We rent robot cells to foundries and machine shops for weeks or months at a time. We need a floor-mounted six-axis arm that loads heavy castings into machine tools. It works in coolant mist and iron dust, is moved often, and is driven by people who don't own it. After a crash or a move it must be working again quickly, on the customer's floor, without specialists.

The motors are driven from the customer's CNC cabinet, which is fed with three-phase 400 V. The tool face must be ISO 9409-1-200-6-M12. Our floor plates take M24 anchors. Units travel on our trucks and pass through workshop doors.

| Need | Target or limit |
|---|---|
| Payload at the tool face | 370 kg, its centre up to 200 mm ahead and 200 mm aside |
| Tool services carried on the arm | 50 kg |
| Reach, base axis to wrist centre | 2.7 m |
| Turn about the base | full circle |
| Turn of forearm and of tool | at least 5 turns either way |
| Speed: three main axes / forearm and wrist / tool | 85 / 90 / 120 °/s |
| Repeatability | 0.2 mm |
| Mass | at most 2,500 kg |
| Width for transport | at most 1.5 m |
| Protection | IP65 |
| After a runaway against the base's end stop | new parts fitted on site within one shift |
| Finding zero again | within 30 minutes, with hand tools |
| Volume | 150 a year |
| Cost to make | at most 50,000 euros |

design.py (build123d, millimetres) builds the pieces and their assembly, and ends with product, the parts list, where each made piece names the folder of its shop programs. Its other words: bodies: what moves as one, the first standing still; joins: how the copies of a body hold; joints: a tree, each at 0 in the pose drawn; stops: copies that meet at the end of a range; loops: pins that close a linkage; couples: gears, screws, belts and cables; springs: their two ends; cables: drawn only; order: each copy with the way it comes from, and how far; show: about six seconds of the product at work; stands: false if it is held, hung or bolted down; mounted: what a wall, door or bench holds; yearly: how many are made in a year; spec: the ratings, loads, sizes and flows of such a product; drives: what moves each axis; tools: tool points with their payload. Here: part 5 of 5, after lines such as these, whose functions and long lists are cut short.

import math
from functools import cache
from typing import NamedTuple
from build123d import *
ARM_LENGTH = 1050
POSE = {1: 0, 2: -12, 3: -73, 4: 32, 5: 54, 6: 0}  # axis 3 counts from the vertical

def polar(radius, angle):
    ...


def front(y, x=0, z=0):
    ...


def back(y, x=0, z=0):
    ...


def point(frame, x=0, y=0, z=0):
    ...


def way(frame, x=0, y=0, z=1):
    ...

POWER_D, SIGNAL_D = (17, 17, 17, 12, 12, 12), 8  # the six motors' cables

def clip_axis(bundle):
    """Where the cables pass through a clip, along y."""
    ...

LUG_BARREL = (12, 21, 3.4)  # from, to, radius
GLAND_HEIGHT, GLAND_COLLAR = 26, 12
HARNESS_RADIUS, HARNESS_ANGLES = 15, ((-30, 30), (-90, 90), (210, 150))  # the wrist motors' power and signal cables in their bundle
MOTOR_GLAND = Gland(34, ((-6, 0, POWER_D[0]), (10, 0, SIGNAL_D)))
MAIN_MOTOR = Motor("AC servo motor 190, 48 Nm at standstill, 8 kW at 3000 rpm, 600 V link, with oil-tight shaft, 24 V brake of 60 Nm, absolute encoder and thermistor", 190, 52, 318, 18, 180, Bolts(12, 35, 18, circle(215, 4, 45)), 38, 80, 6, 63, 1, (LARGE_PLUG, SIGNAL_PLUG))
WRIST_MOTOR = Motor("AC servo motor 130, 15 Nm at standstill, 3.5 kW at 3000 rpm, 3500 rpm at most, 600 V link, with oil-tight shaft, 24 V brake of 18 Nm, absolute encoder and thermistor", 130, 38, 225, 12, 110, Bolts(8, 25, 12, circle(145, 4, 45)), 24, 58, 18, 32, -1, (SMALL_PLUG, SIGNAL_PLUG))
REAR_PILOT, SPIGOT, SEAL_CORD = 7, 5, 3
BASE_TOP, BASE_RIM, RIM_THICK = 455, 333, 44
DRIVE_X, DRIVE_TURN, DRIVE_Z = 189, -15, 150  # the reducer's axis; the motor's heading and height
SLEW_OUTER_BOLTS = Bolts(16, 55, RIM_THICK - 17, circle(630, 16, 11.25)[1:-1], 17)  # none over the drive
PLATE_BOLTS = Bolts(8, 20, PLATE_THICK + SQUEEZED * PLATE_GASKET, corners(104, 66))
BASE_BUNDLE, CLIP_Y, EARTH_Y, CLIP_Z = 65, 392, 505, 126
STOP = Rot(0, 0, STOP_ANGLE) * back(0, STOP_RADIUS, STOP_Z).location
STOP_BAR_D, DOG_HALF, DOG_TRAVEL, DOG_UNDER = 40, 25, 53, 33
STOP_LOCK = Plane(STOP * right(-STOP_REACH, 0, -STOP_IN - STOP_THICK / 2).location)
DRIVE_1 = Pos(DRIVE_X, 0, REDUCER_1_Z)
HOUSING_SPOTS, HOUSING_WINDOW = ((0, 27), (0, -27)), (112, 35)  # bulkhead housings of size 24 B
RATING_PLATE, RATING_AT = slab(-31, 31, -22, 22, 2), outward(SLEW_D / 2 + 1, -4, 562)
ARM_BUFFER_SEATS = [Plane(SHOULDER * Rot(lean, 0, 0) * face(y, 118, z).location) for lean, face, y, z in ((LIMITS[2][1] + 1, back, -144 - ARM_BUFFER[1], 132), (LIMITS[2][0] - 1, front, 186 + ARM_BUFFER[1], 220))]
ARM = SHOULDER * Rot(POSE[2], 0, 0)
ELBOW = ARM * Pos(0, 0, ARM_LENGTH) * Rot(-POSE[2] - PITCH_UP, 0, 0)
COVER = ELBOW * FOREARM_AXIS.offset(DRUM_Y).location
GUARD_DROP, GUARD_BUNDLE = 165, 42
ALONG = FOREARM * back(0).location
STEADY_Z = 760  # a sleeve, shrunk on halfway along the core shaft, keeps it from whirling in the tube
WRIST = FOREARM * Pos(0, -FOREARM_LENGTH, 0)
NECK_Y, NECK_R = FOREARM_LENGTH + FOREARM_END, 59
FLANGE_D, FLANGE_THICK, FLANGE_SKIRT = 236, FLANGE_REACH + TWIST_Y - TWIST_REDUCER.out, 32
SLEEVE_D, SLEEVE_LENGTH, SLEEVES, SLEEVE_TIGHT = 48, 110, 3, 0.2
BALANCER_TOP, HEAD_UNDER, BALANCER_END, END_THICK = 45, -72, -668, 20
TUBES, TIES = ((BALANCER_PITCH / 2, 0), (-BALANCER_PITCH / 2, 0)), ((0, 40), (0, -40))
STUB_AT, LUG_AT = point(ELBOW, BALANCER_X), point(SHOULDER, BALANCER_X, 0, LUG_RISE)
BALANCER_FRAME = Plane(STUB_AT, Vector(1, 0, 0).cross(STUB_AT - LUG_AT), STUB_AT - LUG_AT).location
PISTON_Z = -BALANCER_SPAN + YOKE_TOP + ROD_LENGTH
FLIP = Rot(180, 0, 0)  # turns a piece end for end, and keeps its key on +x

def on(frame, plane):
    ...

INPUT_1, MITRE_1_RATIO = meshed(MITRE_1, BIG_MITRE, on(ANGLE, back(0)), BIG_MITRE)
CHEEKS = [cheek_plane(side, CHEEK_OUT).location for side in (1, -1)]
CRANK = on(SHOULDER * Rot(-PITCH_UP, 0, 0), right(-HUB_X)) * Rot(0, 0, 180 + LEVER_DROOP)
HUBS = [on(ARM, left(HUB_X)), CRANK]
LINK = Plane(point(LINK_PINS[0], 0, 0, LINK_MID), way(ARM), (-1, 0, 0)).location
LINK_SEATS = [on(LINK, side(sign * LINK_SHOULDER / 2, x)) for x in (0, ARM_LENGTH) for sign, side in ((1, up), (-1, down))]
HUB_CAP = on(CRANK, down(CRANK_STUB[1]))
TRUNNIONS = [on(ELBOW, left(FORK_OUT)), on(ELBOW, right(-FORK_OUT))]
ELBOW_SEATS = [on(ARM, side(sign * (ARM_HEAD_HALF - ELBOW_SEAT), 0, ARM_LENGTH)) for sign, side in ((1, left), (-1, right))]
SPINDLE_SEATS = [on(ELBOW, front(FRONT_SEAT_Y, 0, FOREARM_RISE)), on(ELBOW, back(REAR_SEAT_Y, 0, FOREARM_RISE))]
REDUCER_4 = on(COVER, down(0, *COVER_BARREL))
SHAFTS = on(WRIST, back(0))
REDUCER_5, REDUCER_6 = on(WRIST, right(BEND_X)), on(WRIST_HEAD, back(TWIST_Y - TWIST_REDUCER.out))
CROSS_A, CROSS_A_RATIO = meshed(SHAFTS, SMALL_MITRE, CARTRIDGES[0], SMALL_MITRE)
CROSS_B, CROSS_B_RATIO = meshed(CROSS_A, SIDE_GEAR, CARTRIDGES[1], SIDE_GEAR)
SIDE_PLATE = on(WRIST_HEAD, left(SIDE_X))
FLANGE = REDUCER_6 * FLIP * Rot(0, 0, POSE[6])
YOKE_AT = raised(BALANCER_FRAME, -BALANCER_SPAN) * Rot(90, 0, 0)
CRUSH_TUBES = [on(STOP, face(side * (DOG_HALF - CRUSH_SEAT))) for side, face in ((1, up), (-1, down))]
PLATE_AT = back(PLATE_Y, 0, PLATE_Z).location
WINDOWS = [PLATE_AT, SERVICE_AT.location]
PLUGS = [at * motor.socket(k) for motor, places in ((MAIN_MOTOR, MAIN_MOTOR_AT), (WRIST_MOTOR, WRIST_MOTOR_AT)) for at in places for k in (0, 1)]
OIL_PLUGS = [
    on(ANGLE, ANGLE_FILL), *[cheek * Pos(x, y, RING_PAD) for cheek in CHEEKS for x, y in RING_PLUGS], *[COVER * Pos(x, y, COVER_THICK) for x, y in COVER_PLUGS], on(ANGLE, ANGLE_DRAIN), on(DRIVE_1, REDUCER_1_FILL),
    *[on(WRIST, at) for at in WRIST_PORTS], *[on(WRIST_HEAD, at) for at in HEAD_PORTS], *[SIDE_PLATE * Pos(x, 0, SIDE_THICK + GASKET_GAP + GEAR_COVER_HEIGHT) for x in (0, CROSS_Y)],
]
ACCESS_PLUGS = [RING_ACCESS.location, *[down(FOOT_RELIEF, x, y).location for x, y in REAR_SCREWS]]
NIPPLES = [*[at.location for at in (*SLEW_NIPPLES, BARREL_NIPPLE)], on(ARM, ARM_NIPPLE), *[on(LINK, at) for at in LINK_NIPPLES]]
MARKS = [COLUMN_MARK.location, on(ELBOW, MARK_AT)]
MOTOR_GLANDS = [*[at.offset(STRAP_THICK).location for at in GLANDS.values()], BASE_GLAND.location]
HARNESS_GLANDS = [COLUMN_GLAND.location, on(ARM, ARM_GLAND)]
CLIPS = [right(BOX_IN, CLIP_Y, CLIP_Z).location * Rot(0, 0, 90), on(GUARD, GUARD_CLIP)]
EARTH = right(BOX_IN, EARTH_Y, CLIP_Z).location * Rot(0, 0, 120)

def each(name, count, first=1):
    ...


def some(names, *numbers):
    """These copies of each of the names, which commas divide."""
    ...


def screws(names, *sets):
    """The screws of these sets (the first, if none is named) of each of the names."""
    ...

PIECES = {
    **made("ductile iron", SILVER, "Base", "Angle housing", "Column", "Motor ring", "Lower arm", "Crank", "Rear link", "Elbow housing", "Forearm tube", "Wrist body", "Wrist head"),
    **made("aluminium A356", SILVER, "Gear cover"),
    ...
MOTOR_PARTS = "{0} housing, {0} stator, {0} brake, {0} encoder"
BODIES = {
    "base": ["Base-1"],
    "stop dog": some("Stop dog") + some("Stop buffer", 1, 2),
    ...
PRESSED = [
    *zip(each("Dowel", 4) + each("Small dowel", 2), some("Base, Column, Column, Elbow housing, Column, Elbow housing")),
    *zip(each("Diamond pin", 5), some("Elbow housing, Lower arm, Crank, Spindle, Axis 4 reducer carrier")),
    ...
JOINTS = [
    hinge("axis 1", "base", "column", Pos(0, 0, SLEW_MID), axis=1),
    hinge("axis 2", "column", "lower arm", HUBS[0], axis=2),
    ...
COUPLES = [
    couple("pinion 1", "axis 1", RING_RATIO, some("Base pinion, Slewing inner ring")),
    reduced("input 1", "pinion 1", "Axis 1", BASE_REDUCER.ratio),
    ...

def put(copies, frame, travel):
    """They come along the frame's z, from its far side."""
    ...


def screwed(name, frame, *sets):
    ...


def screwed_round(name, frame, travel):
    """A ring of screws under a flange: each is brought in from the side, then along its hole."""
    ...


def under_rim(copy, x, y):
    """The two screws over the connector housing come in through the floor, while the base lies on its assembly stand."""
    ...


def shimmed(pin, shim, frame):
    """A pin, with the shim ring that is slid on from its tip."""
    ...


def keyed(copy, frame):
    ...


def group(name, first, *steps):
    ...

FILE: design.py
def bearing(name, k=1):
    return some(f"{name} bearing outer ring, {name} bearing inner ring", k)


def reducer(name, k=1):
    return some(f"{name} reducer case, {name} reducer carrier, {name} reducer input", k)


def motor(name, k):
    return some(MOTOR_PARTS.format(name) + f", {name} rotor", k)


def closed_eye(k):
    """The far bearing of link pin k, with shim, cap and seal."""
    at = LINK_SEATS[2 * k - 1]
    return put(bearing("Link", 2 * k), at, 45), put(some("Link shim", k), at, 25), put(some("Pin cap", k), at, 20), screwed("Pin cap screw", at, k), put(some("Link seal", 2 * k), at, 35)


def plugged(name, places, *numbers):
    return [put(some(name, k), places[k - 1], 20) for k in numbers]


def cross_shaft(k, frame):
    return group(
        f"cross shaft {k}", some("Cross shaft", k), put(bearing("Shaft", 2 * k), frame * FLIP, 40), put(some("Cartridge", k), frame, 100), put(bearing("Shaft", 2 * k + 1), frame, 35),
        put(some("Cross shim", k), frame * FLIP, 25), keyed(f"Small key-{k + 1}", frame), put(some("Small mitre gear", k + 1), frame * FLIP, 25),
    )


UP, DOWN = Pos(), FLIP
# Oil fills the axis 1 drive, the shoulder reducers and the elbow's gear room; the ring gear, the pivots and the wrist run in grease, which nipples and plugs renew.
# Metal joint faces that have neither O-ring nor gasket get liquid sealant. Oil, grease and sealant are no pieces here
ORDER = [
    {"put": ["Base-1"]}, put("Cable guide", UP, 30), screwed("Guide screw", UP), put("Dowel, Eccentric pin", UP, 25),
    group("stop dog", "Stop dog", *[put([copy], at, 10) for copy, at in zip(each("Stop buffer", 2), CRUSH_TUBES)]),
    put(["@stop dog"], UP, 80), put("Stop bar", STOP * FLIP, 460), put("Stop set screw", STOP_LOCK.location, 50),
    group(
        "column", "Column", put("Floor seal", DOWN, 30), put(some("Dowel", 2, 3), DOWN, 25), put("Slewing outer ring, Slewing inner ring", DOWN, 100), screwed("Inner ring screw", DOWN),
        *[put([copy], seat.location, 45) for copy, seat in zip(each("Arm buffer", 2), ARM_BUFFER_SEATS)], put("Small dowel", MARKS[0], 20), put("Zero mark", MARKS[0], 20), screwed("Zero mark screw", MARKS[0]),
        put("Rating plate", RATING_AT.location, 10), screwed("Rating plate screw", RATING_AT.location),
    ),
    put(["@column"], UP, 200),
    # Axis 1 drive
    group("reducer 1", reducer("Axis 1"), put("Large mitre gear", DOWN, 40), put("Base O-ring", DOWN, 15), put("Base pinion", UP, 20), screwed("Base pinion screw", UP), put(bearing("Barrel"), UP, 130)),
    {"put": ["@reducer 1"], "path": [[0, 0, -185], [500, 0, 0]]}, {"put": screws("Ledge screw"), "path": [[0, 0, -190], [500, 0, 0]]},
    *[under_rim(copy, x, -y) for copy, (x, y) in zip(screws("Outer ring screw"), SLEW_OUTER_BOLTS.spots)], *plugged("Access plug", ACCESS_PLUGS, 1, 2, 3), *plugged("Grease nipple", NIPPLES, 1, 2, 3, 4),
    {"put": ["Angle housing-1"], "turn": {"at": DRIVE_1.position, "axis": [0, 0, 1], "angle": -90 - DRIVE_TURN}, "path": [[0, 0, -75], [400, 0, 0]]}, {"put": screws("Angle housing screw"), "path": [[0, 0, -190], [500, 0, 0]]},
    group("input shaft", "Input shaft", put(bearing("Pinion"), INPUT_1 * FLIP, 55), put("Pinion shim", INPUT_1 * FLIP, 30), keyed("Large mitre key-1", INPUT_1), put(some("Large mitre gear", 2), INPUT_1 * FLIP, 35)),
    put(["@input shaft"], INPUT_1, 260), put(some("Pinion shim", 2), INPUT_1, 200), put("Input spacer", INPUT_1, 200), put("Main motor O-ring", INPUT_1, 10), put(motor("Main motor", 1), INPUT_1, 90), screwed("Main motor screw", INPUT_1),
    *plugged("Oil plug", OIL_PLUGS, 1, 8, 9),
    # Shoulder: arm, crank and link are joined aside and lowered between the cheeks; then the reducers go in from both sides.
    group("crank", "Crank", put(some("Diamond pin", 3), CRANK, 25), put(bearing("Hub"), HUB_CAP, 60), put("Hub cap", HUB_CAP, 20), screwed("Pin cap screw", HUB_CAP, 4)),
    group(
        "rear link", "Rear link", *[step for k in (1, 3) for step in (put(bearing("Link", k), LINK_SEATS[k - 1], 45), put(some("Link seal", k), LINK_SEATS[k - 1], 15))], *plugged("Grease nipple", NIPPLES, 6, 7),
        put(["@crank"], CRANK, 20), put("Link pin", CRANK, 140), screwed("Pin screw", CRANK), *closed_eye(1),
    ),
    group(
        "lower arm", "Lower arm", *[step for k, at in enumerate(ELBOW_SEATS, 1) for step in (put(bearing("Elbow", k), at, 55), put(some("Elbow seal", k), at, 20))], *plugged("Grease nipple", NIPPLES, 5),
        put(some("Link buffer", 1, 2), on(ARM, back(0)), 35), put(some("Diamond pin", 2), HUBS[0], 25), put(["@rear link"], CRANK, 150),
    ),
    put(["@lower arm"], ARM, 600), *[step for k, at in enumerate(CHEEKS, 1) for step in (put(reducer("Shoulder", k), at, 160), screwed("Hub screw", at, k))],
    *[
        step for k, at in enumerate(CHEEKS, 1) for step in (
            put(some("Shoulder O-ring", k), at, 15), put(some("Motor ring", k), at, 25), screwed("Ring screw", at, k), put(some("Oil plug", 2 * k, 2 * k + 1), at, 20),
            put(some("Main motor O-ring", k + 1), at, 10), put(motor("Main motor", k + 1), at, 90), screwed("Main motor screw", at, k + 1),
            put(some("Gland strap", k), at, 20), screwed("Strap screw", at, k), put(some("Gland block", k), at, 20), screwed("Gland screw", at, k),
        )
    ],
    # Elbow
    group(
        "elbow", "Elbow housing", put(bearing("Spindle"), SPINDLE_SEATS[0], 70), put("Spindle seal", SPINDLE_SEATS[0], 25), put("Spindle", SPINDLE_SEATS[0], 330),
        put(bearing("Spindle", 2), ALONG, 200), put("Spindle shim", ALONG, 160), put(some("Diamond pin", 4), ALONG, 160), put("Roll wheel", ALONG, 160), screwed("Roll wheel screw", ALONG), put(["Dowel-4", "Diamond pin-1"], ALONG, 25),
        put(some("Small dowel", 2), MARKS[1], 20), put(some("Zero mark", 2), MARKS[1], 20), screwed("Zero mark screw", MARKS[1], 2), put("Small diamond pin", ALONG * FLIP, 20),
    ),
    shimmed("Left trunnion-1", "Elbow shim-1", TRUNNIONS[0]), shimmed("Right trunnion-1", "Elbow shim-2", TRUNNIONS[1]),
    put(["@elbow"], ARM, 300), put(["@Left trunnion-1"], TRUNNIONS[0], 140), screwed("Trunnion screw", TRUNNIONS[0]), put(["@Right trunnion-1"], TRUNNIONS[1], 140), screwed("Trunnion screw", TRUNNIONS[1], 2),
    put(some("Link pin", 2), CRANK, 140), screwed("Pin screw", CRANK, 2), *closed_eye(2),
    put("Forearm tube", ALONG * FLIP, 30), *screwed_round("Forearm screw", ALONG * FLIP, 75), put(some("Small diamond pin", 2), ALONG * FLIP, 20),
    # Wrist
    group("core shaft", "Core shaft", put("Steady sleeve", SHAFTS * FLIP, STEADY_Z + 10)),
    group(
        "shafts", "Tube shaft", *[put(some("Needle bearing cup, Needle bearing needles", k), SHAFTS * FLIP, 90) for k in (2, 1)],
        put(["@core shaft"], SHAFTS, 1550), put("Shaft bush", SHAFTS, 70), put("Mitre washer", SHAFTS * FLIP, 30), keyed("Small key-1", SHAFTS), put(bearing("Pinion", 2), SHAFTS * FLIP, 75),
        put(some("Pinion shim", 3), SHAFTS * FLIP, 50), keyed("Large mitre key-2", SHAFTS), put(some("Large mitre gear", 3), SHAFTS * FLIP, 50), put("Small mitre gear", SHAFTS * FLIP, 25),
    ),
    group("reducer 5", reducer("Axis 5"), put("Axis 5 O-ring", REDUCER_5 * FLIP, 15), put(some("Large mitre gear", 4), REDUCER_5 * FLIP, 35)),
    group("reducer 6", reducer("Axis 6"), put(some("Wrist O-ring", 2), FLANGE, 15), put(some("Small mitre gear", 4), REDUCER_6, 25)),
    group("side plate", "Side plate", put(bearing("Cheek"), SIDE_PLATE * FLIP, 20)),
    group("wrist head", "Wrist head", put(some("Small diamond pin", 4), FLANGE, 20)),
    group("tool flange", "Tool flange", put(some("Small diamond pin", 5), FLANGE * FLIP, 20)),
    cross_shaft(1, CROSS_A), cross_shaft(2, CROSS_B),
    group(
        "wrist", "Wrist body", put(["@shafts"], SHAFTS, 300), put(some("Pinion shim", 4), SHAFTS, 1480), put("Neck spacer", SHAFTS, 1480), put(["@reducer 5"], REDUCER_5, 60), screwed("Axis 5 case screw", REDUCER_5),
        put(["@cross shaft 1"], SIDE_PLATE, 110), {"put": ["@wrist head"], "path": [way(REDUCER_5) * (SPIGOT + 0.5), way(FLANGE) * 260]}, put(some("Small diamond pin", 3), REDUCER_5, 40), screwed("Cheek screw", REDUCER_5),
        put(["@side plate"], SIDE_PLATE, 45), screwed("Side plate screw", SIDE_PLATE),
        put(["@cross shaft 2"], SIDE_PLATE, 110), keyed("Small key-4", CROSS_A), keyed("Small key-5", CROSS_B), put("Side gear", SIDE_PLATE, 25), put(some("Side gear", 2), SIDE_PLATE, 25),
        put("Cover gasket", SIDE_PLATE, 25), put("Gear cover", SIDE_PLATE, 25), screwed("Gear cover screw", SIDE_PLATE),
        put(["@reducer 6"], FLANGE, 50), screwed("Axis 6 carrier screw", FLANGE), put(["@tool flange"], FLANGE, 45), screwed("Flange screw", FLANGE),
        *plugged("Oil plug", OIL_PLUGS, *range(10, 16)),
    ),
    put(["@wrist"], SHAFTS * FLIP, 1300), *screwed_round("Wrist screw", on(WRIST, front(NECK_Y)), 75),
    # The rear bearings and the seals go on from behind, over the shafts' lead-ins.
    put(bearing("Tube"), SHAFTS, 190), put("Tube seal", SHAFTS, 170), keyed("Tube wheel key-1", SHAFTS), put("Tube wheel", SHAFTS, 90), put("Core seal", SHAFTS, 50), put("Thrust washer", SHAFTS, 45),
    keyed("Small key-6", SHAFTS), put("Core wheel", SHAFTS, 45), put(bearing("Shaft"), SHAFTS, 20),
    # Wrist motors
    put("Back cover", COVER, 40), screwed("Back cover screw", COVER), *plugged("Oil plug", OIL_PLUGS, 6, 7), put("Adapter O-ring", COVER, 10),
    group("reducer 4", reducer("Axis 4"), put(some("Diamond pin", 5), REDUCER_4, 25)),
    group(
        "roll drive", "Roll adapter", put("Wrist O-ring", REDUCER_4, 15), put(["@reducer 4"], REDUCER_4, 30), screwed("Axis 4 case screw", REDUCER_4),
        put("Roll pinion", REDUCER_4, 25), screwed("Roll pinion screw", REDUCER_4),
    ),
    put(["@roll drive"], COVER, 170), screwed("Barrel screw", COVER), screwed("Adapter screw", COVER),
    put(each("Wrist motor O-ring", 3), COVER, 10), put(motor("Wrist motor", 1), COVER, 75), screwed("Wrist motor screw", COVER),
    *[
        step for k in (1, 2) for step in (
            group(f"motor {k + 4}", motor("Wrist motor", k + 1), put(some("Motor pinion", k), REDUCER_4, 50), put(some("Pinion washer", k), REDUCER_4, 10), screwed("Pinion screw", REDUCER_4, k)),
            put([f"@motor {k + 4}"], COVER, 90), screwed("Wrist motor screw", COVER, k + 1),
        )
    ],
    {"put": ["Cable guard-1"], "path": [way(COVER) * 3, way(ELBOW) * -170]}, {"put": screws("Guard screw"), "path": [way(COVER) * 28, way(ELBOW, 1, 0, 0) * 150]},
    put("Service tray", ELBOW, 20), screwed("Tray screw", ELBOW),
    # Balancer: a press holds the springs while the pistons are screwed on.
    group("balancer head", "Balancer head", put("Stub bush", on(BALANCER_FRAME, back(0)), 70), put(some("Stub bush", 2), on(BALANCER_FRAME, front(0)), 70), put(some("Tie rod", 1, 2), BALANCER_FRAME * FLIP, 30)),
    group("yoke", "Yoke", put("Yoke bush", YOKE_AT, 40), put(some("Balancer rod", 1, 2), BALANCER_FRAME, 20), screwed("Rod screw", BALANCER_FRAME * FLIP)),
    group(
        "balancer", "Balancer end", put(some("Rod bush", 1, 2), BALANCER_FRAME, 30), put(["@yoke"], BALANCER_FRAME * FLIP, 520),
        *[put(some("Spring sleeve", 2 * k + 1, 2 * k + 2), BALANCER_FRAME, (SLEEVES - k) * SLEEVE_LENGTH + 10) for k in range(SLEEVES)], put(some("Inner spring, Outer spring", 1, 2), BALANCER_FRAME, 520),
        put(some("Piston", 1, 2), BALANCER_FRAME, 20), screwed("Piston screw", BALANCER_FRAME, 1, 2), put("Balancer tube", BALANCER_FRAME, 580), put(some("Spring liner", 1, 2), BALANCER_FRAME, 580), put(["@balancer head"], BALANCER_FRAME, 630),
        put(some("Tie nut", 1, 2), BALANCER_FRAME * FLIP, 30),
    ),
    put(["@balancer"], CHEEKS[1], 130), put(some("Pin cap", 3), CHEEKS[1], 20), screwed("Pin cap screw", CHEEKS[1], 3), put("Pivot sleeve", CHEEKS[1], 45), screwed("Pivot screw", CHEEKS[1]),
    # Harness
    *[put(name, WINDOWS[1], 320) for name in ("Base clip", "Clip screw", "Earth lug", "Earth lock washer", "Earth screw")], put("Elbow clip", CLIPS[1], 10), screwed("Clip screw", CLIPS[1], 2),
    put(some("Gland block", 3), MOTOR_GLANDS[2], 20), screwed("Gland screw", MOTOR_GLANDS[2], 3),
    *[step for k, at in enumerate(HARNESS_GLANDS, 1) for step in (put(some("Harness block", k), at, 20), screwed("Gland screw", at, k + 3))],
    put("Plate gasket", PLATE_AT, 30), put("Connector plate", PLATE_AT, 30), screwed("Plate screw", PLATE_AT), put("Power connector, Encoder connector", PLATE_AT, 30), screwed("Connector screw", PLATE_AT),
    put(some("Plate gasket", 2), WINDOWS[1], 10), put("Service cover", WINDOWS[1], 10), screwed("Plate screw", WINDOWS[1], 2),
    *[put([power, signal], at, 15) for power, signal, at in zip(each("Main motor plug", 3) + each("Motor plug", 3), each("Signal plug", 6), PLUGS[::2])],
]

# Supply: the cabinet is left out, and the harness ends at the two base connectors.
#   Motors: one drive module each on the cabinet's 600 V link (400 V, 3 phases, fused there), which watches current and thermistor;
#     28 A steady and 70 A for seconds on axes 1 to 3, through 70 A contacts at the base and M40 plugs of 75 A; 10 A and 21 A on axes 4 to 6, through M23 plugs of 30 A.
#   Brakes: 24 V, 10 A from the cabinet, one safe output each; 1.5 A on axes 1 to 3, 0.8 A on axes 4 to 6. Through its gearing, none exceeds its axis's peak torque.
#   Encoders and thermistors: 5 V, 0.3 A each from the input of their drive module.
#   Each motor has a power cable (4 x 6 or 4 x 1.5 with earth, and a pair for the brake) and a shielded signal cable (4 pairs).
#   Earth: 10 mm2 from the power connector to a screw of its own in the base; the motors' earth cores bond the column and the elbow.
#   The stop buttons on the cabinet and its terminal, and the gate of the fence that the robot works behind,
#     take torque off all six drives through two channels, and drop the brakes.


def via(body, frame, *points):
    return [(body, point(frame, *p), None) for p in points]


def through(body, frame, *heights):
    """A straight run along a frame's z."""
    return [(body, point(frame, 0, 0, z), way(frame)) for z in heights]


def bow(body, frame, centre, radius, *angles):
    """An arc about a line along the frame's x; its angles count from y toward z."""
    sense = math.copysign(1, angles[-1] - angles[0])
    return [(body, point(frame * Pos(*centre), 0, *polar(radius, angle)), way(frame, 0, *polar(sense, angle + 90))) for angle in angles]


def headed(route):
    """Gives the points that have no heading one between their neighbours."""
    ps = [p for _, p, _ in route]
    return [[body, p, ((ps[k + 1] - p).normalized() + (p - ps[k - 1]).normalized()).normalized() if heading is None else heading] for k, (body, p, heading) in enumerate(route)]


GLAND_RUN, CLIP_RUN = (-GLAND_COLLAR - 2, GLAND_HEIGHT), (-13, 13)
# Between its clip in the base and the glands on the column, the harness twists over a metre
BASE_WAY = headed([*through("base", on(CLIPS[0], clip_axis(BASE_BUNDLE)) * FLIP, *CLIP_RUN), *via("base", UP, (-62, 160, 205), (-50, 34, 330)), *through("base", UP, BASE_TOP - 15, BASE_TOP + 105)])
# It passes through axis 2, and hangs in a loop behind the arm: 800 long, of which the fully opened elbow takes 690
LOOP_RADIUS = 58
ARM_WAY = headed([
    *through("column", UP, BASE_TOP + 105), *via("column", UP, (48, -150, 725)), *through("column", HARNESS_GLANDS[0], *GLAND_RUN), *via("column", UP, (54, -250, 1010), (38, -400, 1075), (30, -468, 1150)),
    *via("lower arm", ARM, (18, -15, 170), (25, -30, 420), (48, -25, 735)), *through("lower arm", HARNESS_GLANDS[1], *GLAND_RUN),
    *bow("lower arm", ARM, (52, 140, 777), LOOP_RADIUS, 45, 0), *bow("lower arm", ARM, (34, 140 + 2 * LOOP_RADIUS, 660), LOOP_RADIUS, 180, 225, 270, 315, 360),
    *via("lower arm", ARM, (28, 316, 830)), *via("elbow", ELBOW, (46, 378, -82)), *through("elbow", on(CLIPS[1], clip_axis(GUARD_BUNDLE)), *CLIP_RUN),
])[1:]
LOOPS = {  # from there to the plugs of motors 4, 5 and 6
    3: [(60, 655, 30), (5, 690, 215), (-58, 650, 345)],
    4: [(95, 640, 15), (110, 672, 170), (120, 645, 285)],
    5: [(50, 610, -55), (-5, 655, 10)],
}
BASE_LOOPS = [((272, 350, 277),), ((240, 392, 274),)]  # from the base's gland to the plugs of motor 1

def strand(route, radius, angle):
    """One cable's way in a bundle that follows the route."""
    out = []
    for body, p, heading in route:
        across = (Vector(1, 0, 0) - heading * heading.X).normalized()
        u, v = polar(radius, angle)
        out.append((body, p + across * u + heading.cross(across) * v, heading))
    return out


def cable(k, signal):
    """From the base connector to the motor of axis k + 1."""
    plug, grommet = PLUGS[2 * k + signal], Pos(*MOTOR_GLAND.grommets[signal][:2])
    route = through("base", PLATE_AT * Pos(18 * (0, 1, 5, 2, 3, 4)[k] - 45, HOUSING_SPOTS[signal][1], PLATE_BOLTS.grip) * FLIP, 22)
    if k == 0:
        route += via("base", UP, (45, 440, 235)) + through("base", MOTOR_GLANDS[2] * grommet, *GLAND_RUN) + via("base", UP, *BASE_LOOPS[signal])
    else:
        route += strand(BASE_WAY, 23, ((-18, 18), (162, 198), (306, 54), (270, 90), (234, 126))[k - 1][signal])
    if k in (1, 2):
        gland, side, drop = MOTOR_GLANDS[k - 1] * grommet, 1 if k == 1 else -1, 9 if signal else -9
        y = gland.position.Y
        route += via("column", UP, (side * 110, y + 65, 678)) + through("column", gland, -45, GLAND_HEIGHT)
        route += via("column", UP, (side * 429, y - 40, 742), (side * 420, y - 160, 875 + drop), (side * 418, y - 252, 978 + drop))
    if k > 2:
        apart = (point(plug) - point(PLUGS[2 * k + 1 - signal])) * 0.4
        route += strand(ARM_WAY, HARNESS_RADIUS, HARNESS_ANGLES[k - 3][signal]) + via("elbow", Pos(apart) * ELBOW, *LOOPS[k])
    return {"d": SIGNAL_D if signal else POWER_D[k], "finish": "black rubber", "through": headed(route + through(route[-1][0], plug * FLIP, -(MAIN_MOTOR if k < 3 else WRIST_MOTOR).plugs[signal].length))}


def earth_wire():
    ends = point(PLATE_AT, 48, HOUSING_SPOTS[0][1] + 11, PLATE_BOLTS.grip - 22), point(EARTH, LUG_BARREL[1], 0, LUG_BARREL[2])
    return {"d": 6, "finish": "green plastic", "through": [["base", ends[0], -way(PLATE_AT)], ["base", ends[1], way(EARTH, -1, 0, 0)]]}


def drive(axis, name, k, rated, peak, speed, **more):
    return {"joint": f"axis {axis}", "by": some(f"{name} motor stator, {name} motor rotor", k), "rated": rated, "peak": peak, "speed": speed, "brake": True, **more}


def move(seconds, *angles):
    return {"move": {f"axis {axis}": angle - POSE[axis] for axis, angle in enumerate(angles, 1)}, "seconds": seconds}


product = {
    "name": "Six-axis heavy payload robot arm, 370 kg, 2.7 m",
    "yearly": 150,
    "pieces": PIECES,
    "bodies": BODIES,
    "joins": [[a, b, "press"] for a, b in PRESSED] + [[a, b, "glue"] for a, b in zip(each("Elbow bearing inner ring", 2), some("Left trunnion, Right trunnion"))],
    "joints": JOINTS,
    "loops": [{"between": ["rear link", "elbow"], "at": point(LINK, ARM_LENGTH), "axis": [1, 0, 0]}, {"between": ["balancer rods", "column"], "at": LUG_AT, "axis": [1, 0, 0]}],
    "couples": COUPLES,
    "stops": [{"joint": "stop dog", "at": at, "between": [buffer, "Base-1"]} for at, buffer in zip((DOG_TRAVEL, -DOG_TRAVEL), each("Stop buffer", 2))],
    "springs": [
        {"copy": f"{which} spring-{k}", "from": ["balancer", point(BALANCER_FRAME, x, y, BALANCER_END + END_THICK)], "to": ["balancer rods", point(BALANCER_FRAME, x, y, PISTON_Z)]}
        for which in ("Outer", "Inner")
        for k, (x, y) in enumerate(TUBES, 1)
    ],
    "drives": [
        drive(1, "Main", 1, 7400, 12000, 85),  # 48 Nm through 193 to 1; the control limits the peak to what the pinion's teeth bear
        drive(2, "Main", 2, 7000, 17500, 85),  # 48 Nm through 204 to 1; leaning 75 degrees, weight and payload ask 10,200, and the balancer takes 3,350 of it
        drive(3, "Main", 3, 7000, 17500, 85),  # the forearm and the payload ask 6,700 at most; the control's load chart holds a load far off the flange to less reach
        drive(4, "Wrist", 1, 2109, 4200, 90),  # 15 Nm through 202 to 1; the peak is limited as on axis 1
        drive(5, "Wrist", 2, 2109, 4200, 90, **{"with": "axis 4"}),  # 15 Nm through 202 to 1
        drive(6, "Wrist", 3, 1177, 3060, 120, **{"with": "axis 5"}),  # 15 Nm through 150 to 1; its motor turns with axis 4 too
    ],
    "tools": [{"on": "Tool flange-1", "at": point(FLANGE, 0, 0, FLANGE_THICK), "payload_kg": 370}],
    "cables": [cable(k, signal) for k in range(6) for signal in (0, 1)] + [earth_wire()],
    "order": ORDER,
    "show": [move(1.4, -60, 35, -115, 0, 65, 0), move(0.8, -60, 0, -85, 0, 95, 0), move(1.6, 50, 5, -80, 0, 100, 90), move(1, 50, 58, -125, 0, 55, 180), move(1.6, *POSE.values())],
    "spec": {
        "grams": 2230000,
        "volts": 400,
        "ip": 65,
        "mates": [["Tool flange-1", "PCD 200"]],
        "loads": [{"on": "Tool flange-1", "newtons": 3630, "way": [0, 0, -1]}],
    },
    "stands": False,
    "mounted": ["Base-1"],
}
